**Kick-off: guarded quadcopter with display stand**

Our robotics research group needs a large quadcopter with a guard round each propeller, to fly its own sensor experiments and to show at open days. We will build twelve a year, each with a stand.

**Flight.** Four 28 inch rotors, using the 28 x 9.2 inch propellers we already fly, in both hands (10 mm bore, six M3 screws on a 28 mm circle). Each rotor must give 85 N at 3,700 rpm, taking 3.2 N m. Plan for 15 minutes of hover on 2.1 kW at 44.4 V, with take-off mass under 25 kg. It flies in dry air from level, hard floors, without the stand.

**Experiments.** Payload is 1 kg, on four M4 screws at 72 x 124 mm. Three fisheye cameras with M30 x 1 barrels look up and outward. A satellite receiver with compass needs a clear view of the sky.

**People.** Visitors and students stand close. A 50 N sideways push on a guard must not bring it to the blades. An emergency stop must be reachable below the rotors, and releasing it must not start anything. No lead may hang outside.

**On the stand.** Craft and stand fit a bay 2.2 m square and stay under 1.2 m high. A 50 N push down on the edge of any guard must not tip them. Batteries are changed there without tools and charged elsewhere.

**Repair.** A crash usually breaks one corner. We want to swap that corner and fly again the same day.

**Making it.** We have a general prototype workshop and the usual local suppliers: welding, casting, moulding, machining, composites, sheet and tube work, printing in several materials, electronics assembly, extrusion and finishing.

# The design

**What the rotors ask for**

Four rotors at 85 N lift 340 N. With payload I estimate a take-off mass of 20.5 kg, or 201 N, so thrust is 1.7 times weight. Hover needs 50.3 N a rotor. Thrust goes with speed squared, so that is 3,700 x √(50.3/85) = 2,850 rpm, and torque falls from 3.2 to 1.9 N m.

A geared motor could be smaller, but it adds a reducer to every rotor. A wide, flat outrunner can turn the propeller directly. I choose a bought 100 rpm/V set rated at 2.4 N m, with 3.2 N m peak. At 3,700 rpm it generates 37 V, which leaves 7 V of the 44.4 V to drive current. Peak torque needs 3.2 x 100 / 9.55 = 34 A in the motor, and the controller is good for 60 A.

**Guard or duct**

A true duct adds thrust only if the blade tips run within a few millimetres of the wall. I estimate that 50 N on a light hoop moves it about 21 mm in the plane of the blades, so a tight duct would be struck. I give up the duct's thrust and make a guard with 37 mm between blade tip and strip (393 - 0.6 - 355).

The hoop is 96 mm high. In solid 4 mm aluminium it would weigh 2.5 kg. A bare 0.6 mm strip would be light but would present a cut edge to hands. I hem both edges of a 0.6 mm 5052 strip inward, 4 mm over the hems, then roll it, weld it and paint it. Three printed ASA saddles hold it, one on the arm and two on struts. The top and bottom stay open, so this protects from the side only. A hand can reach in there. Mesh fine enough to stop fingers so near the blades would cost hover time that is already short, so the rotors may turn only behind a net that keeps visitors and students beyond arm's reach; on show, both battery plugs stay pulled.

**Arms**

The rotors sit 800 mm from the middle. One 18 mm square carbon tube with a 1.5 mm wall (I = 4,400 mm⁴) would carry 85 N over 628 mm. At an assumed 70 GPa it would bend up 23 mm and tilt the rotor 3 degrees. Two such tubes, 212 mm apart, make a ladder, for which I estimate 4.5 mm and under half a degree. Full thrust then puts about 17 N m into each arm root: 17,000 / 490 = 35 MPa in the carbon. An aluminium column between the two roots can take that moment at 59 MPa, so the thin bulkheads mainly work in their own plane.

The tubes have no holes. Each is bonded 48 mm deep into a sintered PA12 root. At the outer end, two 4 mm aluminium uprights stand 240 mm apart, spaced by a PA12 fork on the lower arm. The fork also starts the two struts. At 48 forks, with sockets at compound angles, and 96 roots a year, powder printing suits both and needs no tools. The plates are laser cut 6061. Carbon plate would weigh about 40% less, but aluminium takes bolts, recesses and clinch nuts without splintering edges. That choice costs flight time, as the check shows.

**Pods and motors**

Hover turns at 47 Hz, and I do not want that in the arms. Each pod hangs between its uprights on two milled yokes, whose barrels sit on silicone bushes. Steel screws clamp metal pillars, so the rubber keeps a set squeeze. A pin in each outer upright stands free in the yoke and carries load only if the outer clamps fail.

The motor hangs under the pod's top plate. The shaft runs in two sealed 12 x 24 x 6 bearings in one turned carrier. Lift pulls the shaft up, through a washer and the bell into the lower bearing, and so against the carrier's land. Torque passes 3 mm keys: 3.2 N m at 5 mm radius is 640 N, over 1.2 x 7 mm of key flank, or 76 MPa on the aluminium hub. Carrier, bell, adaptor and cap are turned aluminium; the shaft is ground 42CrMo4.

**Body, batteries and wiring**

The body is a ribbed PA12 cylinder between two identical 1.5 mm bulkheads. Two 6S, 16 Ah packs in series give 44.4 V and 710 Wh. They slide in through a door held by two thumb screws, each pack in its own lane under a strap. Either battery plug, pulled, leaves the craft dead. The payload shelf lies over the packs, behind the same door.

The power board hangs under the upper bulkhead with a 140 A fuse, against about 120 A at peak. Supply and signal leads run inside the upper arms to the controllers on the pod floors. Their plugs are slim enough to be drawn through, so no lead hangs outside; only about 32 mm shows between the inner upright and the yoke. The flight controller sits on four 1.2 N/mm damper balls: 4,800 N/m under 0.19 kg gives 25 Hz, about half the hover frequency. A plastic dome holds the three cameras at 44 degrees from vertical. On a 50 mm mast over the deck, the satellite receiver would still have two of them in its sky at about 30 degrees of elevation, so it is taped under the middle of the dome's cap, wholly above them. A peg lets the dome seat one way only. One screw 6 degrees off its pitch does the same for the cap, since the compass is in the receiver.

The stop button sits on the body's side, 142 mm below the guards' lower edge. One contact cuts the motor switch, and the other disarms the flight controller, so releasing it starts nothing.

**The stand**

Two feet, two posts and two beams of 30 mm slotted profile carry a 4 mm cross-shaped saddle. A corner bracket under each end of the top beam ties it to its post. Four thumb screws hold the craft to it. One clamped leg props one arm for display. For flight the leg comes off, and the craft lands on the tails of its uprights.

**Building and repairing**

Each motor is built into its pod, and the pod goes between its uprights. Then arms, inner bracket, roots and column are bonded on a jig, the harness is drawn through, struts and outer brackets are bonded on, and the hoop is bedded in polyurethane. The finished arms slide into the body. The power board, upper bulkhead, avionics and dome follow, then propellers, stand and packs. A broken corner comes off as one piece after its eight screws and its plugs, but the dome has to come off first, which takes six more screws, and the avionics deck has to be pulled off its dampers to reach the plugs. A hoop alone can be cut out of its saddles.

**Check against the brief**

- Propellers, thrust and torque: the hub fits the given pattern, and the motor's ratings cover 3,700 rpm and, only as a short peak, 3.2 N m. Thrust is to be tested, above all on nearly empty packs, whose 40 V or so leave only 3 V to drive current at full speed.
- Hover power: missed. 1.9 N m x 298 rad/s x 4 is 2.26 kW at the shafts, about 2.6 kW from the packs. My budget of 20.6 kg for craft and stand, at 2.1 kW, is exceeded by the pieces as sized.
- Hover time: missed, narrowly. 85% of 710 Wh at 2.6 kW lasts 14 minutes. Reaching 2.1 kW would need a take-off mass near 17.8 kg. No cheap change saves those 2.7 kg, so I ask the group: will 2.6 kW and 14 minutes do, or shall I rework the frame?
- Take-off mass: 20.5 kg by estimate, against 25 kg; to be weighed.
- Payload: the screw pattern is met; the shelf under 1 kg is to be tested.
- Cameras: met, with three M30 x 1 barrels tilted 44 degrees outward from vertical.
- Sky view: open through plastic, with the receiver's top 14 mm above the highest camera; reception is to be tested.
- Guard under 50 N: about 21 of 37 mm closes by estimate, or of 34 mm at the hems; to be tested.
- Visitors and students close by: missed while the rotors turn, since a hand can reach in from above or below. The net still has to be worked out: its mesh, its distance from people, and how far it gives when 20.5 kg flies into it.
- Emergency stop: missed while the rotors turn. On the stand the button is 700 mm up, but the net keeps people from it too. With the craft on the floor, the button is below the rotors but only 126 mm up. The pilot's kill by radio has to serve in both places until a second stop is added outside the net.
- Leads: none hangs loose, but the 32 mm at each pod is exposed, so this stays open until a soft sleeve covers it.
- Bay and height: met, 1.96 m square over the brackets and 998 mm high, but only with the arms toward the bay's corners; along them it measures 2.39 m.
- Tipping: to be tested. At the budget mass with the packs out, 163 N x 0.32 m / 0.79 m gives 66 N at the worst rim. But 50 N there also twists the top beam with 55 N m, or 27.5 N m at each end, where friction under the one central screw holds only about 10 kN x 0.2 x 10 mm = 20 N m. The corner bracket adds a screw in the post 32 mm below that one, and the post's slot keeps it from moving sideways: 27.5 / 0.032 = 860 N, which an M6 screw carries easily. This joint is still the stand's weak spot, so the push is to be tested.
- Battery change without tools: met, since two thumb screws, two straps and two plugs are all undone by hand. The packs come out for charging.
- Corner swap: met in layout, 14 screws with the dome's, if a finished spare corner is in stock, since its bonds need time to cure; the time is to be tested.
- Level, hard floor: met at rest, but only 8 mm remains under the belly, less up to 4.5 x 50.3/85 = 2.7 mm as the arms bend. A landing at three times the weight would close nearly all of it, so the landing load has to be worked out and the uprights' tails lengthened to suit. Grass or a cable on the floor will touch it.

Neither the net, the stop outside it, the sleeves over the leads, longer tails nor a lighter frame is in the model that follows. The net with its stop, the sleeves, the landing load and the group's answer on hover hold up its release.

design.py (build123d, millimetres) builds the pieces and their assembly, and ends with product, the parts list, where each made piece names the folder of its shop programs. Its other words: bodies: what moves as one, the first standing still; joins: how the copies of a body hold; joints: a tree, each at 0 in the pose drawn; cables: drawn only; order: each copy with the way it comes from, and how far; show: about six seconds of the product at work; yearly: how many are made in a year; spec: the ratings, loads, sizes and flows of such a product; drives: what moves each axis; tools: tool points with their payload; balances: it walks, flies, swims or balances. Part 1 of 3:

FILE: design.py
"""Guarded quadcopter with four 28 inch rotors, screwed to its display stand."""
import math

from build123d import *


ROTOR_R = 800  # middle of the body to a rotor axis
LOWER_Z = 600  # floor to the middle of the lower arms
ARM_RISE = 212  # lower arm to upper arm
UPPER_Z = LOWER_Z + ARM_RISE
TUBE, TUBE_R = 18, 1.5
TUBE_WALL, ARM_WALL = 0.8, 1.5
SOCKET = TUBE + 0.3  # a sliding fit, or a bond line all round
SLEEVE, LEAD_IN = 23, 0.6  # outside of a printed socket, and the chamfer in its mouth
ARM_START = 124  # inner ends of the arms
ARM_COLLAR = 8
STRUT_SPREAD, STRUT_SLOPE = 60, 27
STRUT_FROM, STRUT_TO = 21, 465  # along the strut from the rotor axis
FORK_REACH, FORK_FLANGE, FORK_BOLT = 115, 5, 18
FORK_SEAT, GLUE_HOLE, GLUE_X = 70, 2.5, 18  # bonded length on the arm, and the holes through which it is filled
LEG_X, LEG_Y, LEG_SPLAY, LEG_TOP = 674, 28, 4.5, 26
FOOT_H, FOOT_R, LEG_SLEEVE, LEG_GRIP = 5, 1.2, 20, 50  # the leg is a prop for display and comes off; the craft lands on the tails of its eight uprights
JAW_W, JAW_H, JAW_SLIT, JAW_BOLT = 24, 34, 1, (11, 13)

# Clearance holes (ISO 273), tap drills and heat-set inserts
M3, M4, M5 = 3.4, 4.5, 5.5
TAP_DRILL = {3: 2.5, 4: 3.3, 5: 4.2}
INSERT_D, INSERT_L = 5, 8  # the hole that a slim M4 insert asks for; its knurl stands 0.2 proud of that and is not drawn
WASHER_3, WASHER_4 = (7, 3.2, 0.5), (9, 4.3, 0.8)  # ISO 7089: outside, bore, thickness

RING_R, RING_H, RING_T, RING_STRIP, HEM = 393, 96, 4, 0.6, 7
RING_Z = UPPER_Z + 30
PAD_T, PAD_PLAY = 2.2, 0.25
INNER_PAD = (176, -10, 32, 28)  # width, lower edge, upper edge, corner radius
OUTER_PAD = (138, -22, 35, 36)
BRACKET_W, BLEND_R = 26, 12
INNER_SLEEVE, FLARE_W = (362, 413), 48  # from the rotor axis; width of its blend into the pad
OUTER_SLEEVE = (405, 473)  # along the strut

# Uprights and pod clamps
UPRIGHT_X, UPRIGHT_T = 120, 4
UPRIGHT_STEM = ((15, -26), (15, 30), (12, 110), (18, 178))  # half width, height over the lower arm
LUG_R, SCOOP_R, SCOOP_DEPTH, WAIST_R, WAIST_X = 7, 42, 16.5, 15, 39.5
RECESS_DEPTH, RECESS_R = 2, 2.5
PIN_L = 40
SOCKET_BOLT, SOCKET_L, SOCKET_FLANGE, SOCKET_RIB = 17, 42, 4, 8
SOCKET_FLOOR, SPIGOT_D = 2, 16
CLAMP_X, CLAMP_Y, STUD_Z = 104, 36, 21
BLOCK_L, BLOCK_W, BLOCK_H, BLOCK_FLANGE, BLOCK_BACK, BLOCK_R, BLOCK_CORNER = 30, 28, 69, 4, 3, 2, 4
STUD_L = 25
YOKE_H, YOKE_X, YOKE_Y, YOKE_POST, YOKE_WEB, YOKE_FILLET = 45, 82, 10, 9, 3, 6.5
YOKE_TAP = 11
BARREL_D = 18
BUSH_D, BUSH_L = 14, 10
PILLAR_D, PILLAR_L, PILLAR_TAP = 8, BLOCK_H - 2 * BLOCK_FLANGE, 11
BUSH_SQUEEZE, RUBBER_GRIP = 0.8, 0.3  # on a flange's height, and on a diameter
BUSH_FLANGE = (PILLAR_L - YOKE_H) / 2 + BUSH_SQUEEZE
CABLE_HOLE, YOKE_HOLE, LINER_BORE = 12, 13, 10.6

# Pods; heights count from the top of the pod's floor
POD_Z = UPPER_Z - 26
POD_H = 65
CABLE_Z = UPPER_Z - POD_Z
SPACER_L = (POD_H - YOKE_H) / 2
SHEET = 1.5
TOP_R, TOP_T, TOP_EARS, SHAFT_HOLE = 92, 2, (150, 144), 14
VENT_R, VENT_D, VENT_ANGLES = 65, 4, (6, 38, 64)
FLOOR_R, FLOOR_FLAT = 100, 88
STANDOFF_R, STANDOFF_ANGLES = 86, (32, 90)
DRUM_R, WALL = 76, 1.6
DRUM_VENT, DRUM_VENT_Z, DRUM_VENT_ANGLES = (16, 20), 47, range(38, 143, 26)
POST_R, POST_D, POST_H, POST_ANGLES = 81, 8, 28, (45, 75)
CHIMNEY_X, CHIMNEY_W, CHIMNEY_Z, LEAD_X = 49, 29, (19, 57.5), 62  # walls that keep the leads off the bell
ESC, ESC_HOLES, ESC_BAR, BULLET_Y = (66, 38, 18), (56, 28), (23, 36), 9.5

# Motors
STATOR_D, STATOR_BORE, STACK, STATOR_Z, SLOTS, COIL_END = 83, 60, 18, 36, 36, 3
AIR_GAP, POLES, MAGNET_T, IRON_T = 0.6, 42, 2, 1.2
IRON_BORE = 88.2
TOOTH_W, BACK_IRON, TIP_T = 2.6, 2.5, 1.2
BEARING_D, BEARING_OD, BEARING_W = 12, 24, 6  # 6901-2RS C3: sealed on both sides, with the wider clearance that two pressed rings ask for
SEAT_D, JOURNAL_D = BEARING_OD - 0.01, BEARING_D + 0.01  # light press fits
BEARING_Z, BEARING_GAP = STATOR_Z + 1, 12
LAND_D, COLLAR_D, COLLAR_H = 21, 15, 3
CARRIER_H, SHOULDER_D, SHOULDER_H, NECK_D, CARRIER_PCD = POD_H - STATOR_Z, 63, 2, 52, 44
CARRIER_WINDOW, CARRIER_SPOKE, CARRIER_TAP = (14.5, 28), 8, 9
BELL_H, BELL_DISC, BELL_LIP, BELL_HUB, BELL_D = 12, 6, 2, 18, 90.6
BELL_WINDOW, BELL_SPOKE, BELL_SPOKES, WINDOW_R = (12, 41), 7, 5, 4.5
BELL_Z, BELL_NOSE = BEARING_Z - BELL_H, 15.6
CARRIER_D, BELL_SPIGOT = STATOR_BORE - 0.04, IRON_BORE - 0.04  # with their bond lines
LOWER_SEAT = BEARING_Z + BEARING_W - STATOR_Z
MAGNET_RING_H = STATOR_Z + STACK + 1 - BELL_Z - BELL_LIP
END_D, END_TAP, SLEEVE_BORE = 10, 12, 12.3
WASHER_D, WASHER_BORE, WASHER_T = 16, 4.3, 2.5  # carries the whole lift across the bell's bore
SHAFT_END_D = END_D - 0.02
STEP_Z, COLLAR_Z = BEARING_Z + 0.5, BEARING_Z + 2 * BEARING_W + BEARING_GAP
KEY, KEY_L, KEY_SHAFT, KEY_HUB = 3, 10, 1.8, 1.4  # DIN 6885 A
KEY_SEAT, KEY_SEAT_L, KEY_WAY = KEY - 0.02, KEY_L + 0.2, KEY + 0.02  # tight in the shaft, sliding in the hubs
BREAK = 0.4  # lead-in chamfers
EDGE_BREAK = 0.3  # on the cut edges of pieces that are too large for the tumbler

# Propeller hubs
HUB_Z, ADAPTOR_D, ADAPTOR_H, ADAPTOR_CONE = 106, 40, 18, (8, 4)
PROP_HUB_H, CAP_D, CAP_H = 12, 42, 18
HUB_PCD, HUB_SCREWS, HUB_TAP = 28, 6, 9
CAP_BORE, CAP_SINK, CAP_CENTRE, CAP_CENTRE_SINK, CAP_CHAMFER = 6, 7, 10, 3, 1
CAP_RECESS_D, CAP_RECESS = 10.2, 5
PROP_Z = HUB_Z + ADAPTOR_H
CAP_Z = PROP_Z + PROP_HUB_H
SHAFT_FROM, SHAFT_TO = BELL_Z + 0.3, CAP_Z + CAP_RECESS - 1
KEY_Z = (BELL_Z + 6.5, HUB_Z + ADAPTOR_H / 2)
BLADE = (  # radius, chord, twist, thickness, leading edge ahead of the axis
    (9, 29, 4, 9.5, 13), (32, 33, 15, 9, 15), (58, 49, 24, 7.5, 19), (92, 63, 22, 6.3, 23), (132, 64, 16, 5.4, 24),
    (180, 57, 11.7, 4.6, 22), (235, 47, 9, 3.6, 18), (290, 37, 7.3, 2.7, 13), (332, 28, 6.4, 2, 9), (355, 19, 6, 1.4, 4))
BLADE_ANGLES = (130, 44, 107, 19)
SPIN = (1, -1, 1, -1)  # neighbours turn opposite ways, 1 is anticlockwise from above

# Body
ROOT_AXIS, ROOT_W, ROOT_H, ROOT_FROM, ROOT_TO = 14, 26, 27, 120, 172
LUG_W, LUG_SIDE, LUG_H, LUG_OUT = 70, 26, 50, 167
ROOT_INNER, ROOT_OUTER = (131, 22), (159, 26)  # screws into an arm root
COLUMN_X = 151
BODY_Z = LOWER_Z - ROOT_AXIS
BODY_H = ARM_RISE + 2 * ROOT_AXIS
BODY_R, RIB_R, RIB_T, RIB_PITCH, STRIP_W = 150, 160, 2, 6, 22
OPENING_R, BULKHEAD_WINDOW = 83, (108, 139)
CLINCH_R, CLINCH_HOLE = 112, 5.4
DOOR_TURN, DOOR_W, DOOR_H, DOOR_CORNER, PLAY = 45, 149, 220, 20, 0.3
DOOR_SCREW_TURN, DOOR_SCREW_Z, DOOR_SEAT, DOOR_BOSS = 24, 120, 155, 12
STOP_TURN, STOP_Z, STOP_PAD, STOP_PANEL = 117, 114, 44, 2  # under the plane of the guards
STOP_D, STOP_COLLAR, STOP_HEAD, STOP_RISE, STOP_NECK, STOP_DEEP, STOP_TAB = 16, (20, 5), (30, 14), 27, 9.5, 28, (4.4, 6.7, 6)  # 16 mm emergency stop
THUMB_HEAD, THUMB_COLLAR, THUMB_KNURL = (16, 3.5), (8, 6), 46  # DIN 464 M4
DOME_Z = BODY_Z + BODY_H + SHEET
DOME_FOOT, DOME_SKIRT, DOME_R, DOME_H, DOME_MOUTH, EAR_T = 156, 34, 130, 152, 66, 3
PORT_D, PORT_TILT, PORT_ANGLES, PORT_PROUD, PORT_WALL, PORT_BLEND = 54, 44, (0, 120, 240), 5, 5, 6
SEAM_W, SEAM_DEPTH = 0.8, 0.5
PEG_R, PEG_TURN, PEG_D = 144.5, 225, 4
CAMERA_D, CAMERA_L = 30, 22  # M30 x 1
LID_R, LID_H, LID_PANEL, LID_SCREW_R, LID_SCREWS, LID_SEAT = 80, 8, 6.5, 73, 8, 4.5
LID_KEY = 6  # degrees by which one screw is off its pitch, so that the cap and the compass under it seat one way only
CROWN_R, CROWN_H, CROWN_BARS = 27, 18, 6

# Battery and electronics
PACK, LANE = (190, 63, 76), 68  # a lane leaves 5 for a pack's tolerance and swelling
CRADLE_FLOOR, CRADLE_H, CRADLE_WALL, CRADLE_SCREW = 6, 30, 2, (95, 20)  # its screws: radius, and angle from an arm
SHELF_Z, SHELF_L, PAYLOAD_NUT = 90, 100, (36, 62)
STRAP_W, STRAP_T = 20, 1.5
PACK_Y = (LANE + CRADLE_WALL) / 2
SHELF_X, PAYLOAD_Z = (SHELF_L - PACK[0]) / 2 - CRADLE_WALL, SHELF_Z + INSERT_L + 4
BOARD, BOARD_T, BOARD_R, BOARD_SCREW, BOARD_HOLE, BOARD_DROP = 150, 2, 8, 66, 4.3, 20
BOARD_Z = BODY_Z + BODY_H - BOARD_DROP - BOARD_T
XT60_X, XT60_PITCH, XT60_HOLE = 58, 7.2, 2.7
XT90_X, XT90_Y, XT90_PITCH, XT90_HOLE = 48, 26, 11, 6.2
XT60, XT60_L, XT90, XT90_L, PLUG_NOSE, PLUG_L = (15.6, 8.2), 19, (21, 10.4), 16, 7, 14
SIGNAL_AT, HARNESS_Y = (66, 17), 42
MR60, BULLET_PLUS, BULLET_MINUS = (20, 8), 5.6, 5
GH_6, GH_L = (9, 4.5), 4  # JST GH plugs
XA_PITCH, XA_H = 2.5, 9.8  # JST XA
XA_WAYS = {"Signal": 2, "Stop": 3, "Harness": 10}  # each kind of lead has its own count, so that none fits another's header
HARNESS_PLUG = (XA_WAYS["Harness"] * XA_PITCH + 1, 6)  # JST XA at the flight controller too, since one contact carries a whole 5 V rail
MOUNT_R, MOUNT_H, MOUNT_D, MOUNT_NECK, MOUNT_LIP = 93, 12, 17, 9, (13, 2)
DECK, DECK_Z, HARNESS_WINDOW = 152, DOME_Z + MOUNT_H, (34, 14)
AUTOPILOT, RECEIVER, RADIO = (82, 50, 16), (40, 24, 14), (42, 28, 15)
RECEIVER_AT, RADIO_AT, PUCK = (60, 0), (0, 46), (25, 14)  # the satellite receiver's radius and height
PORT_ROW, DATA_PORTS, CAMERA_ROW, CAMERA_PORTS = 17, (-27, -9, 9, 27), 5, (15, 6, -3)  # sockets on the flight controller, and on the radio

STAND_TURN, STAND_SPAN, FOOT_L, RAIL_Z = 63, 700, 640, 345
SADDLE_T, SADDLE_R, SADDLE_ROOT, SADDLE_TIP, SADDLE_SCREW, SADDLE_HOLES = 4, 138, 56, 35.5, 45, (5, 6.6)
SADDLE_Z = BODY_Z - SHEET - SADDLE_T
PROFILE, CORE_D, LIP = 30, 6.8, 2.1  # 30 series, slot 8
CORNER_VOID, CORNER_AT = 4.2, 11.6
GROOVE = ((4.1, 15), (4.1, 15 - LIP), (8.25, 15 - LIP), (8.25, 10), (4.25, 6))
POST_L = SADDLE_Z - PROFILE
BEAM_L, BEAM_TAP, BEAM_HOLE, BEAM_BORE, BEAM_SINK = STAND_SPAN - PROFILE, 24, 8.5, 14.5, 9.2
BEAM_Z = (RAIL_Z, SADDLE_Z - PROFILE / 2)
GUSSET, GUSSET_W, GUSSET_T, GUSSET_HOLE = 28, 20, 3.5, 17

LOWER_L = ROTOR_R + UPRIGHT_X + UPRIGHT_T - ARM_START
UPPER_L = ROTOR_R - UPRIGHT_X - UPRIGHT_T - SOCKET_FLOOR - ARM_START
LEG_L = round((LOWER_Z + LEG_TOP - FOOT_R - (TUBE / 2 - FOOT_R) * math.sin(math.radians(LEG_SPLAY))) / math.cos(math.radians(LEG_SPLAY)) + FOOT_R - FOOT_H, 1)  # down to the floor
COLUMN_L = BODY_H - 2 * ROOT_H
HEAD_Z = POD_Z + POD_H / 2 - LOWER_Z  # middle of an upright's head over the lower arm
UP = (Align.CENTER, Align.CENTER, Align.MIN)
DOWN = (Align.CENTER, Align.CENTER, Align.MAX)
AHEAD = (Align.MIN, Align.CENTER, Align.CENTER)
STRUT = Rot(0, -STRUT_SLOPE, 0)
LEG = Pos(LEG_X, LEG_Y, LEG_TOP) * Rot(0, 90 - LEG_SPLAY, 0)
PORTS = [Rot(0, 0, a) * Pos(DOME_FOOT - DOME_R, 0, DOME_SKIRT) * Rot(0, PORT_TILT, 0) * Pos(0, 0, DOME_R) for a in PORT_ANGLES]
DOOR_SCREWS = [Rot(0, 0, DOOR_TURN + side * DOOR_SCREW_TURN) * Pos(BODY_R - WALL, 0, DOOR_SCREW_Z) * Rot(0, 90, 0) for side in (1, -1)]
STOP = Rot(0, 0, STOP_TURN) * Pos(BODY_R, 0, STOP_Z) * Rot(0, 90, 0)


def polar(radius, angle):
    return radius * math.cos(math.radians(angle)), radius * math.sin(math.radians(angle))


def four_ways(x, y):
    """A point and its mirror images in both axes."""
    return sorted({(round(i * x, 3) + 0, round(j * y, 3) + 0) for i in (1, -1) for j in (1, -1)})


def mirrored(radius, angles):
    return [p for a in angles for p in four_ways(*polar(radius, a))]


def both_sides(x, y):
    return [(x, y), (x, -y)]


YOKE_SCREWS = four_ways(YOKE_X, YOKE_Y)
STANDOFFS = mirrored(STANDOFF_R, STANDOFF_ANGLES)
POSTS = mirrored(POST_R, POST_ANGLES)
CARRIER_SCREWS = [polar(CARRIER_PCD / 2, 45 + 90 * k) for k in range(4)]
HUB_HOLES = [polar(HUB_PCD / 2, 360 / HUB_SCREWS * (k + 0.5)) for k in range(HUB_SCREWS)]
ESC_SCREWS = four_ways(ESC_HOLES[0] / 2, ESC_HOLES[1] / 2)
LID_HOLES = [polar(LID_SCREW_R, 15 + 360 / LID_SCREWS * k + (0 if k else LID_KEY)) for k in range(LID_SCREWS)]
CLINCH_NUTS = [polar(CLINCH_R, 90 * k) for k in range(4)]
SADDLE_SCREWS = [polar(side * SADDLE_SCREW, STAND_TURN) for side in (1, -1)]
CRADLE_SCREWS = mirrored(CRADLE_SCREW[0], [DOOR_TURN + CRADLE_SCREW[1]])
PAYLOAD_NUTS = [(SHELF_X + x, y) for x, y in four_ways(*PAYLOAD_NUT)]
MOUNTS = [polar(MOUNT_R, 90 * k) for k in range(4)]
JAW_BOLTS = both_sides(-JAW_BOLT[0], JAW_BOLT[1])
BOARD_SCREWS = four_ways(BOARD_SCREW, BOARD_SCREW)


def turned(outline):
    """A body of revolution about Z from (radius, z) corners."""
    with BuildPart() as body:
        with BuildSketch(Plane.XZ):
            Polygon(*outline, align=None)
        revolve(axis=Axis.Z)
    return body.part


def windows(radii, spoke, count, corner, first=0):
    """The openings between the spokes of a wheel."""
    with BuildSketch() as openings:
        Circle(radii[1])
        Circle(radii[0], mode=Mode.SUBTRACT)
        with PolarLocations(radii[1], count, first):
            Rectangle(2 * radii[1], spoke, mode=Mode.SUBTRACT)
        corners = [v for v in openings.vertices() if any(abs(abs(Vector(v).dot(Vector(*polar(1, first + 90 + 360 / count * k)))) - spoke / 2) < 1e-4 for k in range(count))]
        fillet(corners, corner)
    return openings.sketch


def tube_room(mouth, depth):
    """What a socket leaves free for its tube, behind the plane of its mouth."""
    with BuildPart() as room:
        with BuildSketch(mouth):
            Rectangle(SOCKET, SOCKET)
        extrude(amount=-depth)
        with BuildSketch(mouth):
            Rectangle(SOCKET + 2 * LEAD_IN, SOCKET + 2 * LEAD_IN)
        with BuildSketch(mouth.offset(-LEAD_IN)):
            Rectangle(SOCKET, SOCKET)
        loft()
    return room.part


# ---------------------------------------------------------------- truss

def square_tube(length, wall=TUBE_WALL):
    with BuildPart() as tube:
        with BuildSketch(Plane.YZ):
            RectangleRounded(TUBE, TUBE, TUBE_R)
            RectangleRounded(TUBE - 2 * wall, TUBE - 2 * wall, TUBE_R - TUBE_WALL, mode=Mode.SUBTRACT)
        extrude(amount=length)
    return tube.part


def make_lower_arm():
    return square_tube(LOWER_L, ARM_WALL)


def make_upper_arm():
    return square_tube(UPPER_L, ARM_WALL)


def make_arm_collar():
    """Bonded on the lower arm, it is the shoulder on which the inner upright and the fork stop."""
    with BuildPart() as collar:
        with BuildSketch(Plane.YZ):
            RectangleRounded(SLEEVE, SLEEVE, 3)
        extrude(amount=-ARM_COLLAR)
        add(tube_room(Plane.YZ, ARM_COLLAR), mode=Mode.SUBTRACT)
    return collar.part


def make_strut():
    return square_tube(STRUT_TO - STRUT_FROM)


def make_column():
    return square_tube(COLUMN_L)


def make_leg():
    return square_tube(LEG_L)


def make_fork():
    """The sleeve on the lower arm that spaces the uprights and starts both struts."""
    struts = [Plane(Rot(0, 0, side * STRUT_SPREAD) * STRUT * Plane.YZ.location) for side in (1, -1)]
    with BuildPart() as fork:
        with BuildSketch(Plane.YZ):
            RectangleRounded(SLEEVE, SLEEVE, 3)
        extrude(amount=UPRIGHT_X, both=True)
        with BuildSketch(Plane.YZ.offset(-UPRIGHT_X), Plane.YZ.offset(UPRIGHT_X - FORK_FLANGE)):
            RectangleRounded(2 * UPRIGHT_STEM[0][0], -2 * UPRIGHT_STEM[0][1], 8)
            with Locations((0, FORK_BOLT), (0, -FORK_BOLT)):
                Circle(M4 / 2, mode=Mode.SUBTRACT)
        extrude(amount=FORK_FLANGE)
        for plane in struts:
            with BuildSketch(plane.offset(6)):
                RectangleRounded(SLEEVE, SLEEVE, 3)
            extrude(amount=FORK_REACH - 6)
        for plane in struts:
            add(tube_room(plane.offset(FORK_REACH), FORK_REACH - STRUT_FROM), mode=Mode.SUBTRACT)
        add(tube_room(-Plane.YZ.offset(-FORK_SEAT / 2), FORK_SEAT), mode=Mode.SUBTRACT)
        with Locations((FORK_SEAT / 2, 0), Location((-FORK_SEAT / 2, 0), 180)):
            Box(UPRIGHT_X, SOCKET + 2 * LEAD_IN, SOCKET + 2 * LEAD_IN, align=AHEAD, mode=Mode.SUBTRACT)
        with Locations((GLUE_X, 0), (-GLUE_X, 0)):  # glue is injected at one until it shows at the other
            Cylinder(GLUE_HOLE / 2, SLEEVE, align=DOWN, mode=Mode.SUBTRACT)
    return fork.part


def upright_outline():
    """Flat, with the lower arm at the origin and the head toward +Y."""
    edge, top, low = CLAMP_Y + LUG_R, HEAD_Z + STUD_Z + LUG_R, HEAD_Z - STUD_Z - LUG_R
    half = [*UPRIGHT_STEM, (edge, low), (edge, top)]
    with BuildSketch() as outline:
        Polygon(*half, *[(-x, y) for x, y in reversed(half)], align=None)
        fillet([v for v in outline.vertices() if v.Y < low - 1], 10)
        with Locations((0, top + SCOOP_R - SCOOP_DEPTH)):
            Circle(SCOOP_R, mode=Mode.SUBTRACT)  # scoop between the upper lugs
        with Locations((WAIST_X, HEAD_Z), (-WAIST_X, HEAD_Z)):
            Circle(WAIST_R, mode=Mode.SUBTRACT)  # waist of the head
        fillet([v for v in outline.vertices() if abs(v.X) > 30], 2)
        RectangleRounded(SOCKET, SOCKET, 1, mode=Mode.SUBTRACT)
        with Locations((0, FORK_BOLT), (0, -FORK_BOLT), *[(x, HEAD_Z + y) for x, y in four_ways(CLAMP_Y, STUD_Z)]):
            Circle(M4 / 2, mode=Mode.SUBTRACT)
    return outline.sketch


def make_inner_upright():
    with BuildPart() as upright:
        with BuildSketch():
            add(upright_outline())
            with Locations((0, ARM_RISE)):  # the cables' way from the upper arm
                Circle(SPIGOT_D / 2, mode=Mode.SUBTRACT)
            with Locations((SOCKET_BOLT, ARM_RISE), (-SOCKET_BOLT, ARM_RISE)):
                Circle(M3 / 2, mode=Mode.SUBTRACT)
        extrude(amount=UPRIGHT_T)
    return upright.part


def make_outer_upright():
    """Its pin stands free in the yoke's hole, and carries nothing unless the pod's outer clamps fail."""
    with BuildPart() as upright:
        extrude(upright_outline(), amount=UPRIGHT_T)
        with BuildSketch(Plane.XY.offset(UPRIGHT_T)):
            with Locations((0, ARM_RISE)):
                RectangleRounded(TUBE, TUBE, RECESS_R)
        extrude(amount=-RECESS_DEPTH, mode=Mode.SUBTRACT)
        with Locations((0, ARM_RISE)):
            Hole(M5 / 2)
    return upright.part


def make_arm_socket():
    """Takes the upper arm on the inner upright; the arm runs along Z."""
    with BuildPart() as socket:
        with BuildSketch():
            RectangleRounded(2 * SOCKET_BOLT + 10, 34, 6)
        extrude(amount=SOCKET_FLANGE)
        with BuildSketch():
            RectangleRounded(SLEEVE, SLEEVE, 3)
        extrude(amount=SOCKET_L)
        with BuildSketch(Plane.YZ):  # gussets above and below
            Polygon((-17, 0), (17, 0), (17, SOCKET_FLANGE), (SLEEVE / 2, SOCKET_L - 2), (-SLEEVE / 2, SOCKET_L - 2), (-17, SOCKET_FLANGE), align=None)
        extrude(amount=2, both=True)
        with BuildSketch(Plane.XZ.offset(SOCKET_RIB), Plane.XZ.offset(-SOCKET_RIB)):  # and a pair on each side
            foot, head = (SOCKET_BOLT + 4, SOCKET_FLANGE), (SLEEVE / 2 - 1, 0.7 * SOCKET_L)
            Polygon(foot, head, (-head[0], head[1]), (-foot[0], foot[1]), align=None)
        extrude(amount=1, both=True)
        Cylinder(SPIGOT_D / 2 - 0.2, UPRIGHT_T + 1, align=DOWN)  # pilot, which also keeps the cables off the plate's edge
        chamfer(socket.edges().sort_by(Axis.Z)[0], LEAD_IN)
        add(tube_room(Plane.XY.offset(SOCKET_L), SOCKET_L - SOCKET_FLOOR), mode=Mode.SUBTRACT)
        Hole(CABLE_HOLE / 2)
        with Locations((SOCKET_BOLT, 0), (-SOCKET_BOLT, 0)):
            Hole(M3 / 2)
    return socket.part


def jaw(side):
    """One half of the leg's clamp, on the +Y (1) or the -Y side of the lower arm. Origin on the arm, at the collar's face."""
    with BuildPart() as half:
        with BuildSketch(Plane.YZ):
            RectangleRounded(JAW_W, JAW_H, 2)
            Rectangle(TUBE, SOCKET, mode=Mode.SUBTRACT)
            with Locations((side * (JAW_SLIT - JAW_W) / 2, 0)):
                Rectangle(JAW_W, JAW_H, mode=Mode.SUBTRACT)
        extrude(amount=-LEG_SLEEVE)
        with BuildSketch(Plane.XZ):
            with Locations(*JAW_BOLTS):
                Circle(M3 / 2)
        extrude(amount=JAW_W, both=True, mode=Mode.SUBTRACT)
    return half.part


def make_leg_clamp():
    face = ROTOR_R - UPRIGHT_X - UPRIGHT_T - ARM_COLLAR
    leg, half = Plane(Pos(-face, 0, 0) * LEG * Plane.YZ.location), jaw(1)
    with BuildPart() as clamp:
        add(half)
        with BuildSketch():  # web from the jaw to the leg's socket
            Polygon((0, JAW_W / 2), (0, LEG_Y + TUBE / 2), (-LEG_SLEEVE / 4, LEG_Y + TUBE / 2), (-LEG_SLEEVE, JAW_W / 2), align=None)
        extrude(amount=TUBE / 2, both=True)
        with BuildSketch(leg.offset(-3)):
            RectangleRounded(SLEEVE, SLEEVE, 3)
        extrude(amount=LEG_GRIP + 3)
        add(tube_room(leg.offset(LEG_GRIP), LEG_GRIP), mode=Mode.SUBTRACT)
    return clamp.part


def make_leg_clamp_cap():
    return jaw(-1)


# ---------------------------------------------------------------- guards

def ring_section():
    """The strip with its hems turned inward, to -X."""
    with BuildSketch() as section:
        SlotOverall(RING_H, RING_T, rotation=90)
        SlotOverall(RING_H - 2 * RING_STRIP, RING_T - 2 * RING_STRIP, rotation=90, mode=Mode.SUBTRACT)
        Rectangle(RING_T, RING_H - 2 * HEM, align=(Align.MAX, Align.CENTER), mode=Mode.SUBTRACT)
    return section.sketch


def make_guard_ring():
    section = Plane.XZ * Pos(RING_R - RING_T / 2, RING_H / 2) * ring_section()
    with BuildPart() as ring:
        revolve(section, axis=Axis.Z)
    return ring.part


def ring_band(thickness, low, high):
    """A band about the ring's middle line."""
    with BuildPart() as band:
        with BuildSketch(Plane.XY.offset(low)):
            Circle(RING_R - RING_T / 2 + thickness / 2)
            Circle(RING_R - RING_T / 2 - thickness / 2, mode=Mode.SUBTRACT)
        extrude(amount=high - low)
    return band.part.rotate(Axis.Z, 180)


def saddle(pad, neck_z, side):
    """Two curved pads with the ring's slot between them, on a socket of the given side view. Origin on the rotor axis, level with the ring's lower edge."""
    width, low, high, corner = pad
    half = [(BRACKET_W / 2 - 1, neck_z), (BRACKET_W / 2 + 12, low), (width / 2, low), (width / 2, high)]
    slot = RING_T + 2 * PAD_PLAY
    with BuildPart() as body:
        with BuildSketch(Plane.YZ.offset(RING_R - 30)) as outline:
            Polygon(*half, *[(-y, z) for y, z in reversed(half)], align=None)
            fillet([v for v in outline.vertices() if abs(v.Y - high) < 0.01], corner)
            fillet([v for v in outline.vertices() if abs(v.Y - low) < 0.01 and abs(v.X) < width / 4], 20)
            fillet([v for v in outline.vertices() if abs(v.Y - low) < 0.01 and abs(v.X) > width / 2 - 1], 3)
        extrude(amount=40)
        add(ring_band(slot + 2 * PAD_T, neck_z - 1, high + 1), mode=Mode.INTERSECT)
        with BuildSketch(Plane.XZ):
            add(side)
        extrude(amount=BRACKET_W / 2, both=True)
        add(ring_band(slot, 0, RING_H), mode=Mode.SUBTRACT)
    return body.part


def make_inner_bracket():
    arm_z, (start, end) = UPPER_Z - RING_Z, INNER_SLEEVE
    low, top, inside, outside = arm_z - BRACKET_W / 2, arm_z + BRACKET_W / 2, RING_R - RING_T - PAD_T + 0.3, RING_R + PAD_T - 0.5
    with BuildSketch() as side:
        Polygon((start, low), (end, low), (end, top), (outside, top), (outside, -1), (inside, -1), (inside, top), (start, top), align=None)
        fillet([v for v in side.vertices() if start < v.X - 1 < end - 2 and abs(v.Y - top) < 0.01], BLEND_R)
        fillet([v for v in side.vertices() if abs(v.Y - low) < 0.01], 1)
    with BuildPart() as bracket:
        add(saddle(INNER_PAD, arm_z + 6, side.sketch))
        for x, width, z in ((end - 2, BRACKET_W - 1, top - 3.5), (RING_R, FLARE_W, INNER_PAD[1] + 3)):  # the sleeve flares into the pad
            with BuildSketch(Plane.YZ.offset(x)):
                with Locations((0, z)):
                    Rectangle(width, 6)
        loft()
        add(tube_room(-Plane.YZ.offset(start).shift_origin((start, 0, arm_z)), end - start), mode=Mode.SUBTRACT)
    return bracket.part


def make_outer_bracket():
    strut = Plane(Pos(0, 0, LOWER_Z - RING_Z) * STRUT * Plane.YZ.location)
    (start, end), inside, outside = OUTER_SLEEVE, RING_R - RING_T - PAD_T + 0.3, RING_R + PAD_T - 0.5

    def corner(along, above):
        point = strut.from_local_coords((0, above * BRACKET_W / 2, along))
        return point.X, point.Z

    root = (inside, corner(start, 1)[1] + (inside - corner(start, 1)[0]) * math.tan(math.radians(STRUT_SLOPE)))
    ramp = (outside, 1)
    with BuildSketch() as side:
        Polygon(corner(start, -1), corner(end, -1), corner(end, 1), ramp, (outside, 22), (inside, 22), root, corner(start, 1), align=None)
        fillet(side.vertices().sort_by_distance(root)[0], 2 * BLEND_R)
        fillet(side.vertices().sort_by_distance(ramp)[0], 3 * BLEND_R)
        fillet(side.vertices().sort_by_distance(corner(end, 1))[0], BLEND_R)
        fillet(side.vertices().sort_by_distance(corner(end, -1))[0], 2)
    with BuildPart() as bracket:
        add(saddle(OUTER_PAD, root[1] - 6, side.sketch))
        add(tube_room(-strut.offset(start), STRUT_TO - start), mode=Mode.SUBTRACT)
    return bracket.part


# ---------------------------------------------------------------- pods

def make_clamp_block():
    """Origin on the pillar, half way up; the back is toward +X."""
    back = UPRIGHT_X - CLAMP_X
    with BuildPart() as block:
        with BuildSketch(Plane.XZ) as side:
            with Locations((back, 0)):
                Rectangle(BLOCK_L, BLOCK_H, align=(Align.MAX, Align.CENTER))
            with Locations((back - BLOCK_BACK, 0)):
                Rectangle(BLOCK_L, BLOCK_H - 2 * BLOCK_FLANGE, align=(Align.MAX, Align.CENTER), mode=Mode.SUBTRACT)
            fillet([v for v in side.vertices() if abs(v.X - back + BLOCK_BACK) < 0.01], BLOCK_R)
        extrude(amount=BLOCK_W / 2, both=True)
        fillet(block.edges().filter_by(Axis.Z).group_by(Axis.X)[0], BLOCK_CORNER)
        Hole(M5 / 2)
        with Locations(*[Location((back, 0, z), (0, 90, 0)) for z in (STUD_Z, -STUD_Z)]):
            Hole(M4 / 2, BLOCK_BACK)
    return block.part


def make_clamp_pillar():
    """Stands between a block's flanges, so that the screws clamp metal and the bushes keep their set squeeze."""
    with BuildPart() as pillar:
        Cylinder(PILLAR_D / 2, PILLAR_L, align=UP)
        chamfer(pillar.edges().filter_by(GeomType.CIRCLE), BREAK)
        Hole(TAP_DRILL[5] / 2)
        with Locations((0, 0, 0), (0, 0, PILLAR_L - PILLAR_TAP)):
            Cylinder(5 / 2, PILLAR_TAP, align=UP, mode=Mode.SUBTRACT)  # M5
    return pillar.part


def make_yoke():
    """Origin between its two screws, on its underside; the barrels are toward +X."""
    reach = CLAMP_X - YOKE_X
    with BuildPart() as yoke:
        with BuildSketch() as plan:
            SlotCenterToCenter(2 * YOKE_Y, YOKE_POST, rotation=90)
            for side in (1, -1):
                SlotCenterPoint((reach / 2, side * (YOKE_Y + CLAMP_Y) / 2), (reach, side * CLAMP_Y), YOKE_WEB)
            with Locations(*both_sides(reach, CLAMP_Y)):
                Circle(BARREL_D / 2)
            webs = [e for e in plan.edges().filter_by(GeomType.LINE) if abs(e.center().Y) > YOKE_Y]
            fillet([v for v in plan.vertices() if any(e.distance_to(v) < 1e-6 for e in webs)], YOKE_FILLET)
            with Locations(*both_sides(reach, CLAMP_Y)):
                Circle(BUSH_D / 2, mode=Mode.SUBTRACT)
        extrude(amount=YOKE_H)
        chamfer([e for e in yoke.edges().filter_by(GeomType.CIRCLE) if abs(e.radius - BUSH_D / 2) < 0.01], BREAK)
        with Locations(*[(0, y, z) for y in (YOKE_Y, -YOKE_Y) for z in (0, YOKE_H - YOKE_TAP)]):
            Cylinder(4 / 2, YOKE_TAP, align=UP, mode=Mode.SUBTRACT)  # M4
        with Locations(*both_sides(0, YOKE_Y)):
            Hole(TAP_DRILL[4] / 2)
        with Locations(Location((0, 0, CABLE_Z - SPACER_L), (0, 90, 0))):
            Cylinder(YOKE_HOLE / 2, 2 * YOKE_POST, mode=Mode.SUBTRACT)
    return yoke.part


def make_pod_top():
    with BuildPart() as plate:
        with BuildSketch():
            Circle(TOP_R)
            RectangleRounded(*TOP_EARS, 2)
            Circle(SHAFT_HOLE / 2, mode=Mode.SUBTRACT)
            with Locations(*YOKE_SCREWS, *CARRIER_SCREWS):
                Circle(M4 / 2, mode=Mode.SUBTRACT)
            with Locations(*STANDOFFS):
                Circle(M3 / 2, mode=Mode.SUBTRACT)
            with Locations(*mirrored(VENT_R, VENT_ANGLES)):
                Circle(VENT_D / 2, mode=Mode.SUBTRACT)
        extrude(amount=TOP_T)
    return plate.part


def make_pod_floor():
    with BuildSketch() as vents:  # the two at the ends also let fingers to the controller's plugs
        Circle(DRUM_R - 5)
        Rectangle(2 * ESC_BAR[0], ESC[1] + 2, mode=Mode.SUBTRACT)
        with GridLocations(sum(ESC_BAR), 1, 2, 1):
            Rectangle(ESC_BAR[1] - ESC_BAR[0], 2 * DRUM_R, mode=Mode.SUBTRACT)
        fillet(vents.vertices(), 5)
    with BuildPart() as plate:
        with BuildSketch() as outline:
            Circle(FLOOR_R)
            Rectangle(2 * FLOOR_FLAT, 3 * FLOOR_R, mode=Mode.INTERSECT)
            fillet(outline.vertices(), 10)
            add(vents.sketch, mode=Mode.SUBTRACT)
            with Locations(*YOKE_SCREWS):
                Circle(M4 / 2, mode=Mode.SUBTRACT)
            with Locations(*STANDOFFS, *POSTS, *ESC_SCREWS):
                Circle(M3 / 2, mode=Mode.SUBTRACT)
        extrude(amount=SHEET)
    return plate.part


def make_pod_drum():
    with BuildPart() as drum:
        Cylinder(DRUM_R, POD_H - 0.5, align=UP)
        with BuildSketch():
            for x, y in POSTS:
                SlotCenterPoint((0.97 * x, 0.97 * y), (x, y), POST_D)
        extrude(amount=POST_H)
        Cylinder(DRUM_R - WALL, POD_H, align=UP, mode=Mode.SUBTRACT)
        with Locations(Location((0, 0, CABLE_Z), (0, 90, 0))):
            Cylinder(CABLE_HOLE / 2 + 1, 3 * DRUM_R, mode=Mode.SUBTRACT)
        with BuildSketch(Plane.XY.offset(CHIMNEY_Z[0])):  # one for the supply, one for the phase leads and their plug
            with PolarLocations(CHIMNEY_X, 2):
                Rectangle(DRUM_R, CHIMNEY_W + 2 * WALL, align=(Align.MIN, Align.CENTER))
            with PolarLocations(CHIMNEY_X + WALL, 2):
                Rectangle(DRUM_R, CHIMNEY_W, align=(Align.MIN, Align.CENTER), mode=Mode.SUBTRACT)
            Circle(DRUM_R - WALL / 2, mode=Mode.INTERSECT)
        extrude(amount=CHIMNEY_Z[1] - CHIMNEY_Z[0])
        with Locations(*POSTS):
            Cylinder(M3 / 2, POST_H, align=UP, mode=Mode.SUBTRACT)
        for angle in DRUM_VENT_ANGLES:
            with BuildSketch(Plane(Rot(0, 0, angle) * Plane.YZ.location)):
                with Locations((0, DRUM_VENT_Z)):
                    RectangleRounded(*DRUM_VENT, 2)
            extrude(amount=DRUM_R + 1, both=True, mode=Mode.SUBTRACT)
    return drum.part


# ---------------------------------------------------------------- motors and hubs

def make_stator_carrier():
    seat, land, foot, low = SEAT_D / 2, LAND_D / 2, CARRIER_D / 2, LOWER_SEAT
    blank = turned([(seat + BREAK, 0), (foot - BREAK, 0), (foot, BREAK), (foot, STACK), (SHOULDER_D / 2, STACK), (SHOULDER_D / 2, STACK + SHOULDER_H),
                    (NECK_D / 2, STACK + SHOULDER_H), (NECK_D / 2, CARRIER_H), (seat + BREAK, CARRIER_H), (seat, CARRIER_H - BREAK),
                    (seat, low + BEARING_GAP), (land, low + BEARING_GAP), (land, low), (seat, low), (seat, BREAK)])
    openings = windows(CARRIER_WINDOW, CARRIER_SPOKE, 4, WINDOW_R, 45)
    with BuildPart() as carrier:
        add(blank)
        extrude(openings, amount=CARRIER_H, mode=Mode.SUBTRACT)
        with Locations(*[(x, y, CARRIER_H) for x, y in CARRIER_SCREWS]):
            Hole(4 / 2, CARRIER_TAP)  # M4
            Hole(TAP_DRILL[4] / 2, CARRIER_TAP + 3)
    return carrier.part


def make_rotor_bell():
    """Once its magnet ring is bonded it is balanced to grade G6.3, with putty between the spokes."""
    bore, spigot = END_D / 2, BELL_SPIGOT / 2
    blank = turned([(bore + BREAK, 0), (BELL_D / 2, 0), (BELL_D / 2, BELL_LIP), (spigot, BELL_LIP), (spigot, BELL_DISC - BREAK), (spigot - BREAK, BELL_DISC),
                    (BELL_HUB / 2, BELL_DISC), (BELL_HUB / 2, BELL_H - 2), (BELL_NOSE / 2, BELL_H - 0.8), (BELL_NOSE / 2, BELL_H),
                    (bore + BREAK, BELL_H), (bore, BELL_H - BREAK), (bore, BREAK)])
    openings = windows(BELL_WINDOW, BELL_SPOKE, BELL_SPOKES, WINDOW_R)
    with BuildPart() as bell:
        add(blank)
        extrude(openings, amount=BELL_DISC, mode=Mode.SUBTRACT)
        Box(bore + KEY_HUB, KEY_WAY, BELL_H, align=(Align.MIN, Align.CENTER, Align.MIN), mode=Mode.SUBTRACT)
    return bell.part


def make_rotor_shaft():
    """Heights as in the pod."""
    end, main, step, collar = SHAFT_END_D / 2, JOURNAL_D / 2, STEP_Z, COLLAR_Z
    blank = turned([(0, SHAFT_FROM), (end - BREAK, SHAFT_FROM), (end, SHAFT_FROM + BREAK), (end, step), (main - BREAK, step), (main, step + BREAK),
                    (main, collar), (COLLAR_D / 2, collar), (COLLAR_D / 2, collar + COLLAR_H), (main, collar + COLLAR_H), (main, HUB_Z),
                    (end, HUB_Z), (end, SHAFT_TO - BREAK), (end - BREAK, SHAFT_TO), (0, SHAFT_TO)])
    with BuildPart() as shaft:
        add(blank)
        for z, align in ((SHAFT_FROM, UP), (SHAFT_TO, DOWN)):  # M4 in both ends
            with Locations((0, 0, z)):
                Cylinder(4 / 2, END_TAP, align=align, mode=Mode.SUBTRACT)
                Cylinder(TAP_DRILL[4] / 2, END_TAP + 3, align=align, mode=Mode.SUBTRACT)
        with BuildSketch(Plane.YZ.offset(END_D / 2 - KEY_SHAFT)):  # keyways
            with Locations(*[(0, z) for z in KEY_Z]):
                SlotOverall(KEY_SEAT_L, KEY_SEAT, rotation=90)
        extrude(amount=KEY, mode=Mode.SUBTRACT)
    return shaft.part


def make_bearing_sleeve():
    with BuildPart() as sleeve:
        Cylinder(COLLAR_D / 2, BEARING_GAP, align=UP)
        Hole(SLEEVE_BORE / 2)
    return sleeve.part


def make_bell_washer():
    return sleeve_of(WASHER_D, WASHER_BORE, WASHER_T)


def make_hub_adaptor():
    bore, rim = END_D / 2, ADAPTOR_D / 2
    blank = turned([(bore + BREAK, 0), (rim - ADAPTOR_CONE[0], 0), (rim, ADAPTOR_CONE[1]), (rim, ADAPTOR_H - BREAK), (rim - BREAK, ADAPTOR_H),
                    (bore + BREAK, ADAPTOR_H), (bore, ADAPTOR_H - BREAK), (bore, BREAK)])
    with BuildPart() as adaptor:
        add(blank)
        Box(bore + KEY_HUB, KEY_WAY, ADAPTOR_H, align=(Align.MIN, Align.CENTER, Align.MIN), mode=Mode.SUBTRACT)
        with Locations(*[(x, y, ADAPTOR_H) for x, y in HUB_HOLES]):
            Hole(3 / 2, HUB_TAP)  # M3
            Hole(TAP_DRILL[3] / 2, HUB_TAP + 2)
    return adaptor.part


def make_hub_cap():
    with BuildPart() as cap:
        Cylinder(CAP_D / 2, CAP_H, align=UP)
        chamfer(cap.edges().sort_by(Axis.Z)[-1], CAP_CHAMFER)
        Cylinder(CAP_RECESS_D / 2, CAP_RECESS, align=UP, mode=Mode.SUBTRACT)
        with Locations((0, 0, CAP_H)):
            CounterBoreHole(M4 / 2, CAP_CENTRE / 2, CAP_CENTRE_SINK)
        with Locations(*[(x, y, CAP_H) for x, y in HUB_HOLES]):
            CounterBoreHole(M3 / 2, CAP_BORE / 2, CAP_SINK)
    return cap.part


def blade_section(radius, chord, twist, thickness, ahead, hand):
    """A cambered four-digit aerofoil across the blade."""
    c, s = math.cos(math.radians(twist)), math.sin(math.radians(twist))
    camber = 0.04 * chord * min(1, (radius - BLADE[0][0]) / 60)

    def point(t, side):
        half = 5 * thickness * (0.2969 * math.sqrt(t) - 0.126 * t - 0.3516 * t ** 2 + 0.2843 * t ** 3 - 0.1015 * t ** 4) + 0.2 * t
        along, above = t * chord, 4 * camber * t * (1 - t) + side * half
        return Vector(radius, hand * (ahead - along * c - above * s), PROP_HUB_H / 2 + (0.35 * chord - along) * s + above * c)

    steps = [(k / 8) ** 2 for k in range(9)]
    points = [point(t, 1) for t in reversed(steps)] + [point(t, -1) for t in steps[1:]]
    return Face(Wire([Edge.make_spline(points, parameters=list(range(len(points)))), Edge.make_line(points[-1], points[0])]))


def propeller(hand):
    sections = [blade_section(*row, hand) for row in BLADE]
    with BuildPart() as blade:
        loft(sections)
    with BuildPart() as prop:
        Cylinder(CAP_D / 2, PROP_HUB_H, rotation=(0, 0, 90), align=UP)
        with PolarLocations(0, 2):
            add(blade.part)
        with Locations((0, 0, PROP_HUB_H), (0, 0, -10)):
            Cylinder(CAP_D / 2 + 1, 10, rotation=(0, 0, 90), align=UP, mode=Mode.SUBTRACT)
        Cylinder(END_D / 2, PROP_HUB_H, align=UP, mode=Mode.SUBTRACT)
        with Locations(*HUB_HOLES):
            Cylinder(M3 / 2, PROP_HUB_H, align=UP, mode=Mode.SUBTRACT)
    return prop.part


def make_propeller_ccw():
    return propeller(1)


def make_propeller_cw():
    return propeller(-1)


def make_stator_stack():
    with BuildPart() as stack:
        with BuildSketch():
            Circle(STATOR_D / 2)
            Circle(STATOR_BORE / 2, mode=Mode.SUBTRACT)
            root, tip, flank = STATOR_BORE / 2 + BACK_IRON, STATOR_D / 2 - TIP_T, math.tan(math.pi / SLOTS)
            slot = [(root, root * flank - TOOTH_W / 2), (tip, tip * flank - TOOTH_W / 2), (tip, 0.8), (tip + 3, 0.8)]
            with PolarLocations(0, SLOTS, 180 / SLOTS):
                Polygon(*[(x, -y) for x, y in slot], *reversed(slot), align=None, mode=Mode.SUBTRACT)
        extrude(amount=STACK)
    return stack.part


def make_stator_windings():
    root, length = STATOR_BORE / 2 + BACK_IRON + 0.4, 6.8
    with BuildPart() as coil:
        with BuildSketch(Plane.YZ.offset(root)):
            with Locations((0, STACK / 2)):
                SlotOverall(STACK + 2 * COIL_END, 5.4, rotation=90)
                Rectangle(TOOTH_W + 0.1, STACK + 0.1, mode=Mode.SUBTRACT)
        extrude(amount=length)
    with BuildPart() as windings:
        with BuildSketch(Plane.XY.offset(STACK + 1)):  # the links from coil to coil
            Circle(root + 2)
            Circle(root + 0.5, mode=Mode.SUBTRACT)
        extrude(amount=COIL_END)
        with PolarLocations(0, SLOTS):
            add(coil.part)
        with Locations((root + 4, 0, STACK + COIL_END + 2)):  # where the three phase leads leave
            Box(6, 15, 5)
    return windings.part


def make_magnet_ring():
    with BuildPart() as ring:
        with BuildSketch():
            Circle(IRON_BORE / 2 + IRON_T)
            Circle(IRON_BORE / 2, mode=Mode.SUBTRACT)
        extrude(amount=MAGNET_RING_H)
        with BuildSketch(Plane.XY.offset(MAGNET_RING_H)):
            with PolarLocations(STATOR_D / 2 + AIR_GAP, POLES):
                Rectangle(MAGNET_T + 0.2, 5, align=(Align.MIN, Align.CENTER))
        extrude(amount=-STACK - 2)
    return ring.part


def make_bearing_inner():
    return sleeve_of(15.8, BEARING_D, BEARING_W)


def make_bearing_outer():
    with BuildPart() as ring:
        Cylinder(BEARING_OD / 2, BEARING_W, align=UP)
        chamfer(ring.edges().filter_by(GeomType.CIRCLE), 0.3)
        Hole(16.4 / 2)
    return ring.part


def make_key():
    with BuildPart() as key:
        with BuildSketch():
            SlotOverall(KEY_L, KEY)
        extrude(amount=KEY)
        chamfer(key.faces().sort_by(Axis.Z)[0].edges() + key.faces().sort_by(Axis.Z)[-1].edges(), 0.2)
    return key.part


def make_speed_controller():
    """Supply and signal sockets at -X, the motor's at +X."""
    supply, motor = [Plane(Rot(0, 0, a) * Pos(ESC[0] / 2, 0, ESC[2] / 2) * Plane.YZ.location) for a in (180, 0)]
    signal, phases = mouth(GH_6), mouth(MR60)
    with BuildPart() as esc:
        with BuildSketch():
            RectangleRounded(ESC[0], ESC[1], 3)
        extrude(amount=ESC[2])
        with Locations((0, 0, ESC[2])):
            with GridLocations(1, 5, 1, 7):
                Box(ESC[0], 3, 3, align=DOWN, mode=Mode.SUBTRACT)
        with GridLocations(*ESC_HOLES, 2, 2):
            Cylinder(3 / 2, 6, align=UP, mode=Mode.SUBTRACT)
        with BuildSketch(supply):
            for x, d in ((-BULLET_Y, BULLET_PLUS), (BULLET_Y, BULLET_MINUS)):
                with Locations((x, 0)):
                    Circle(d / 2 - 0.025)
        extrude(amount=-PLUG_NOSE, mode=Mode.SUBTRACT)
        extrude(supply * signal, amount=-GH_L, mode=Mode.SUBTRACT)
        extrude(motor * phases, amount=-PLUG_NOSE, mode=Mode.SUBTRACT)
    return esc.part


# ---------------------------------------------------------------- body

def lug_outline(play=0):
    """A lug seen along its arm; the shoulders slope up to the column."""
    half = [(LUG_W / 2 + play, -play), (LUG_W / 2 + play, LUG_SIDE + play), (SLEEVE / 2 + play, LUG_H + play)]
    with BuildSketch() as outline:
        Polygon(*half, *[(-y, z) for y, z in reversed(half)], align=None)
    return outline.sketch

def make_arm_root():
    """An arm and a column are bonded into it, and it is screwed to a bulkhead. Origin on the body's axis, on the bulkhead."""
    inserts = both_sides(*ROOT_INNER) + both_sides(*ROOT_OUTER)
    outline = Plane.YZ * lug_outline()
    with BuildPart() as root:
        with BuildSketch(Plane.XZ):  # the lug that shows
            Polygon((BODY_R - 1, 0), (LUG_OUT, 0), (LUG_OUT, LUG_SIDE + 4), (COLUMN_X + SLEEVE / 2 + 0.5, LUG_H), (BODY_R - 1, LUG_H), align=None)
        revolve(axis=Axis.Z)
        extrude(outline, amount=ROOT_TO, mode=Mode.INTERSECT)
        with Locations((ROOT_FROM, 0, ROOT_H / 2)):
            Box(ROOT_TO - ROOT_FROM, ROOT_W, ROOT_H, align=AHEAD)
        with Locations((ROOT_INNER[0], 0, 2)):
            Box(BODY_R - ROOT_INNER[0], 2 * ROOT_INNER[1] + 6, 4, align=AHEAD)
        with BuildSketch():
            with Locations((ROOT_INNER[0], 0)):
                SlotCenterToCenter(2 * ROOT_INNER[1], 11, rotation=90)
        extrude(amount=INSERT_L + 4)
        with BuildSketch(Plane.XY.offset(ROOT_H)):  # column socket
            with Locations((COLUMN_X, 0)):
                RectangleRounded(SLEEVE, SLEEVE, 3)
        extrude(amount=LUG_H - ROOT_H)
        add(tube_room(Plane((COLUMN_X, 0, LUG_H)), LUG_H - ROOT_H), mode=Mode.SUBTRACT)
        add(tube_room(Plane.YZ.shift_origin((0, 0, ROOT_AXIS)).offset(ROOT_TO), ROOT_TO - ARM_START), mode=Mode.SUBTRACT)
        with Locations((ARM_START, 0, ROOT_AXIS)):  # the cables' way
            Box(20, TUBE - 2 * ARM_WALL, TUBE - 2 * ARM_WALL, mode=Mode.SUBTRACT)
        with Locations(*inserts):
            Cylinder(INSERT_D / 2, INSERT_L + 2, align=UP, mode=Mode.SUBTRACT)
    return root.part


def ribbed_section():
    back = COLUMN_X - TUBE / 2 - 0.5
    with BuildSketch() as section:
        Circle(BODY_R)
        with Locations(*[Rot(0, 0, a) * Pos(BODY_R - 1, 0) for a in range(0, 360, RIB_PITCH) if a % 90]):
            Rectangle(RIB_R - BODY_R + 1, RIB_T, align=(Align.MIN, Align.CENTER))
        Circle(BODY_R - WALL, mode=Mode.SUBTRACT)
        with PolarLocations(back - WALL, 4):  # a channel for each column
            Rectangle(RIB_R - back + WALL, STRIP_W, align=(Align.MIN, Align.CENTER))
        with PolarLocations(back, 4):
            Rectangle(RIB_R, TUBE + 1, align=(Align.MIN, Align.CENTER), mode=Mode.SUBTRACT)
    return section.sketch


def doorway(play=0):
    side, top = DOOR_W / 2 - play, DOOR_H - play
    half = [(side, -1), (side, top - DOOR_CORNER), (side - DOOR_CORNER, top)]
    with BuildPart() as room:
        with BuildSketch(Plane(Rot(0, 0, DOOR_TURN) * Plane.YZ.location)):
            Polygon(*half, *[(-y, z) for y, z in reversed(half)], align=None)
        extrude(amount=LUG_OUT)
    return room.part


def make_ribbed_body():
    section, notch, inside = ribbed_section(), lug_outline(PLAY), BODY_R - WALL
    with BuildPart() as body:
        extrude(section, amount=BODY_H - PLAY)
        for plane in (Plane.YZ, Plane.XZ):  # notches for the arm roots in both rims
            for rim in (Location(), Location((0, BODY_H), 180)):
                extrude(plane * rim * notch, amount=LUG_OUT, both=True, mode=Mode.SUBTRACT)
        add(doorway(), mode=Mode.SUBTRACT)
        with BuildSketch(Plane.XY.offset(DOOR_H)):  # lip on which the door shuts
            Circle(inside)
            Circle(inside - WALL, mode=Mode.SUBTRACT)
            Rectangle(BODY_R, DOOR_W - 2 * DOOR_CORNER, rotation=DOOR_TURN, align=(Align.MIN, Align.CENTER), mode=Mode.INTERSECT)
        extrude(amount=5, both=True)
        with BuildSketch(Plane.XY.offset(DOOR_SCREW_Z)):  # bosses for the door's screws
            with Locations(*[Rot(0, 0, DOOR_TURN + side * (DOOR_SCREW_TURN + 4)) for side in (1, -1)]):
                Rectangle(BODY_R, 2.7 * DOOR_BOSS, align=(Align.MIN, Align.CENTER))
            Circle(inside, mode=Mode.INTERSECT)
            Circle(inside - DOOR_BOSS, mode=Mode.SUBTRACT)
        extrude(amount=DOOR_BOSS / 2, both=True)
        with Locations(*DOOR_SCREWS):
            Cylinder(INSERT_D / 2, INSERT_L + 2, align=DOWN, mode=Mode.SUBTRACT)
        with Locations(STOP):  # flat panel for the stop button
            Cylinder(STOP_PAD / 2, RIB_R - BODY_R + 1, align=UP, mode=Mode.SUBTRACT)
            Cylinder(STOP_PAD / 2, STOP_PANEL + WALL, align=DOWN)
            Cylinder(STOP_D / 2 + 0.1, 10, mode=Mode.SUBTRACT)
        with Locations(STOP * Pos(0, 0, -STOP_PANEL)):
            Cylinder(STOP_HEAD[0] / 2, WALL, align=DOWN, mode=Mode.SUBTRACT)
    return body.part


def make_battery_door():
    """Gives the way to the packs, their plugs and the payload while the craft stands."""
    section = ribbed_section()
    with BuildPart() as door:
        extrude(section, amount=BODY_H)
        add(doorway(PLAY), mode=Mode.INTERSECT)
        with Locations(*DOOR_SCREWS):
            Cylinder(DOOR_BOSS / 2 - 1, DOOR_SEAT - BODY_R + WALL, align=UP)
            Cylinder(M4 / 2, 2 * DOOR_BOSS, mode=Mode.SUBTRACT)
    return door.part


def ears(inner):
    """The four tabs that lie on the lugs."""
    with BuildSketch() as tabs:
        with PolarLocations(0, 2, angular_range=180):
            Rectangle(3 * LUG_OUT, LUG_W)
        Circle(LUG_OUT, mode=Mode.INTERSECT)
        Circle(inner, mode=Mode.SUBTRACT)
        with PolarLocations(0, 4):
            with Locations(*both_sides(*ROOT_OUTER)):
                Circle(M4 / 2, mode=Mode.SUBTRACT)
    return tabs.sketch


def bulkhead_blank():
    tabs, openings = ears(BODY_R - 5), windows(BULKHEAD_WINDOW, LUG_W - 4, 4, 8)
    with BuildPart() as plate:
        with BuildSketch():
            Circle(BODY_R)
            add(tabs)
            Circle(OPENING_R, mode=Mode.SUBTRACT)
            add(openings, mode=Mode.SUBTRACT)
            with PolarLocations(0, 4):
                with Locations(*both_sides(*ROOT_INNER), (BOARD_SCREW, BOARD_SCREW)):
                    Circle(M4 / 2, mode=Mode.SUBTRACT)
            with Locations(*mirrored(CRADLE_SCREW[0], (CRADLE_SCREW[1], 90 - CRADLE_SCREW[1])), polar(PEG_R, PEG_TURN)):
                Circle(M4 / 2, mode=Mode.SUBTRACT)
            with Locations(*CLINCH_NUTS):
                Circle(CLINCH_HOLE / 2, mode=Mode.SUBTRACT)
            with Locations(*MOUNTS):
                Circle(MOUNT_NECK / 2, mode=Mode.SUBTRACT)
        extrude(amount=SHEET)
    return plate.part


def make_bulkhead():
    """Hands and leads pass its outline, its opening and its windows, so these are broken on both faces."""
    blank = bulkhead_blank()
    with BuildPart() as plate:
        add(blank)
        chamfer([edge for face in plate.faces().filter_by(Axis.Z) for wire in face.wires() if wire.length > OPENING_R for edge in wire.edges()], EDGE_BREAK)
    return plate.part


def dome_section(inset, top):
    """Half the room inside the dome's outer face, or inside a face that lies so far under it."""
    rim = (DOME_FOOT - DOME_R + math.sqrt((DOME_R - inset) ** 2 - (top - DOME_SKIRT) ** 2), top)
    with BuildSketch() as section:
        with BuildLine():
            Polyline(rim, (0, top), (0, 0), (DOME_FOOT - inset, 0), (DOME_FOOT - inset, DOME_SKIRT))
            RadiusArc((DOME_FOOT - inset, DOME_SKIRT), rim, inset - DOME_R)
        make_face()
    return section.sketch


def make_dome():
    tabs, outside, inside = ears(BODY_R - 1), dome_section(0, DOME_H), dome_section(WALL, DOME_H - 2)
    skin = dome_section(-SEAM_DEPTH, DOME_H) - dome_section(SEAM_DEPTH, DOME_H)
    with BuildPart() as port:
        with BuildSketch(Plane.XZ):
            rim, foot = (PORT_D / 2 - 0.5, PORT_PROUD - 2), (PORT_D / 2 + PORT_BLEND, 0.5 - PORT_WALL)
            with BuildLine():
                Polyline(foot, (foot[0], -PORT_WALL), (0, -PORT_WALL), (0, PORT_PROUD), (PORT_D / 2 - 1, PORT_PROUD), rim)
                RadiusArc(rim, foot, -1.5 * PORT_BLEND)
            make_face()
        revolve(axis=Axis.Z)
    with BuildPart() as dome:
        with BuildSketch(Plane.XZ):
            add(outside)
            add(inside, mode=Mode.SUBTRACT)
            Rectangle(2 * DOME_MOUTH, 3 * DOME_H, mode=Mode.SUBTRACT)
        revolve(axis=Axis.Z)
        with BuildSketch(Plane.XZ, Plane(Rot(0, 0, 180) * Plane.XZ.location)):  # seam over the middle
            add(skin)
        extrude(amount=SEAM_W / 2, both=True, mode=Mode.SUBTRACT)
        with BuildSketch():  # flange on the bulkhead, which shows as a bead
            Circle(DOME_FOOT + 1)
            Circle(BODY_R - 2, mode=Mode.SUBTRACT)
            with Locations(polar(PEG_R, PEG_TURN)):
                Circle(PEG_D + 1)
        extrude(amount=2)
        extrude(tabs, amount=EAR_T)
        with Locations(polar(PEG_R, PEG_TURN)):  # the peg lets the dome and its cameras seat one way only
            Cylinder(PEG_D / 2, PEG_D, align=DOWN)
        chamfer(dome.edges().sort_by(Axis.Z)[0], LEAD_IN)
        with Locations(*[(x, y, DOME_H) for x, y in LID_HOLES]):  # bosses for the cap
            Cylinder(3.5, 11, align=DOWN)
            Hole(2.3 / 2, 10)
        with Locations(*PORTS):
            add(port.part)
            Cone(PORT_D / 2 - 7, PORT_D / 2 - 5, PORT_PROUD, align=UP, mode=Mode.SUBTRACT)
            Cylinder(CAMERA_D / 2 + 0.2, 20, mode=Mode.SUBTRACT)
    return dome.part
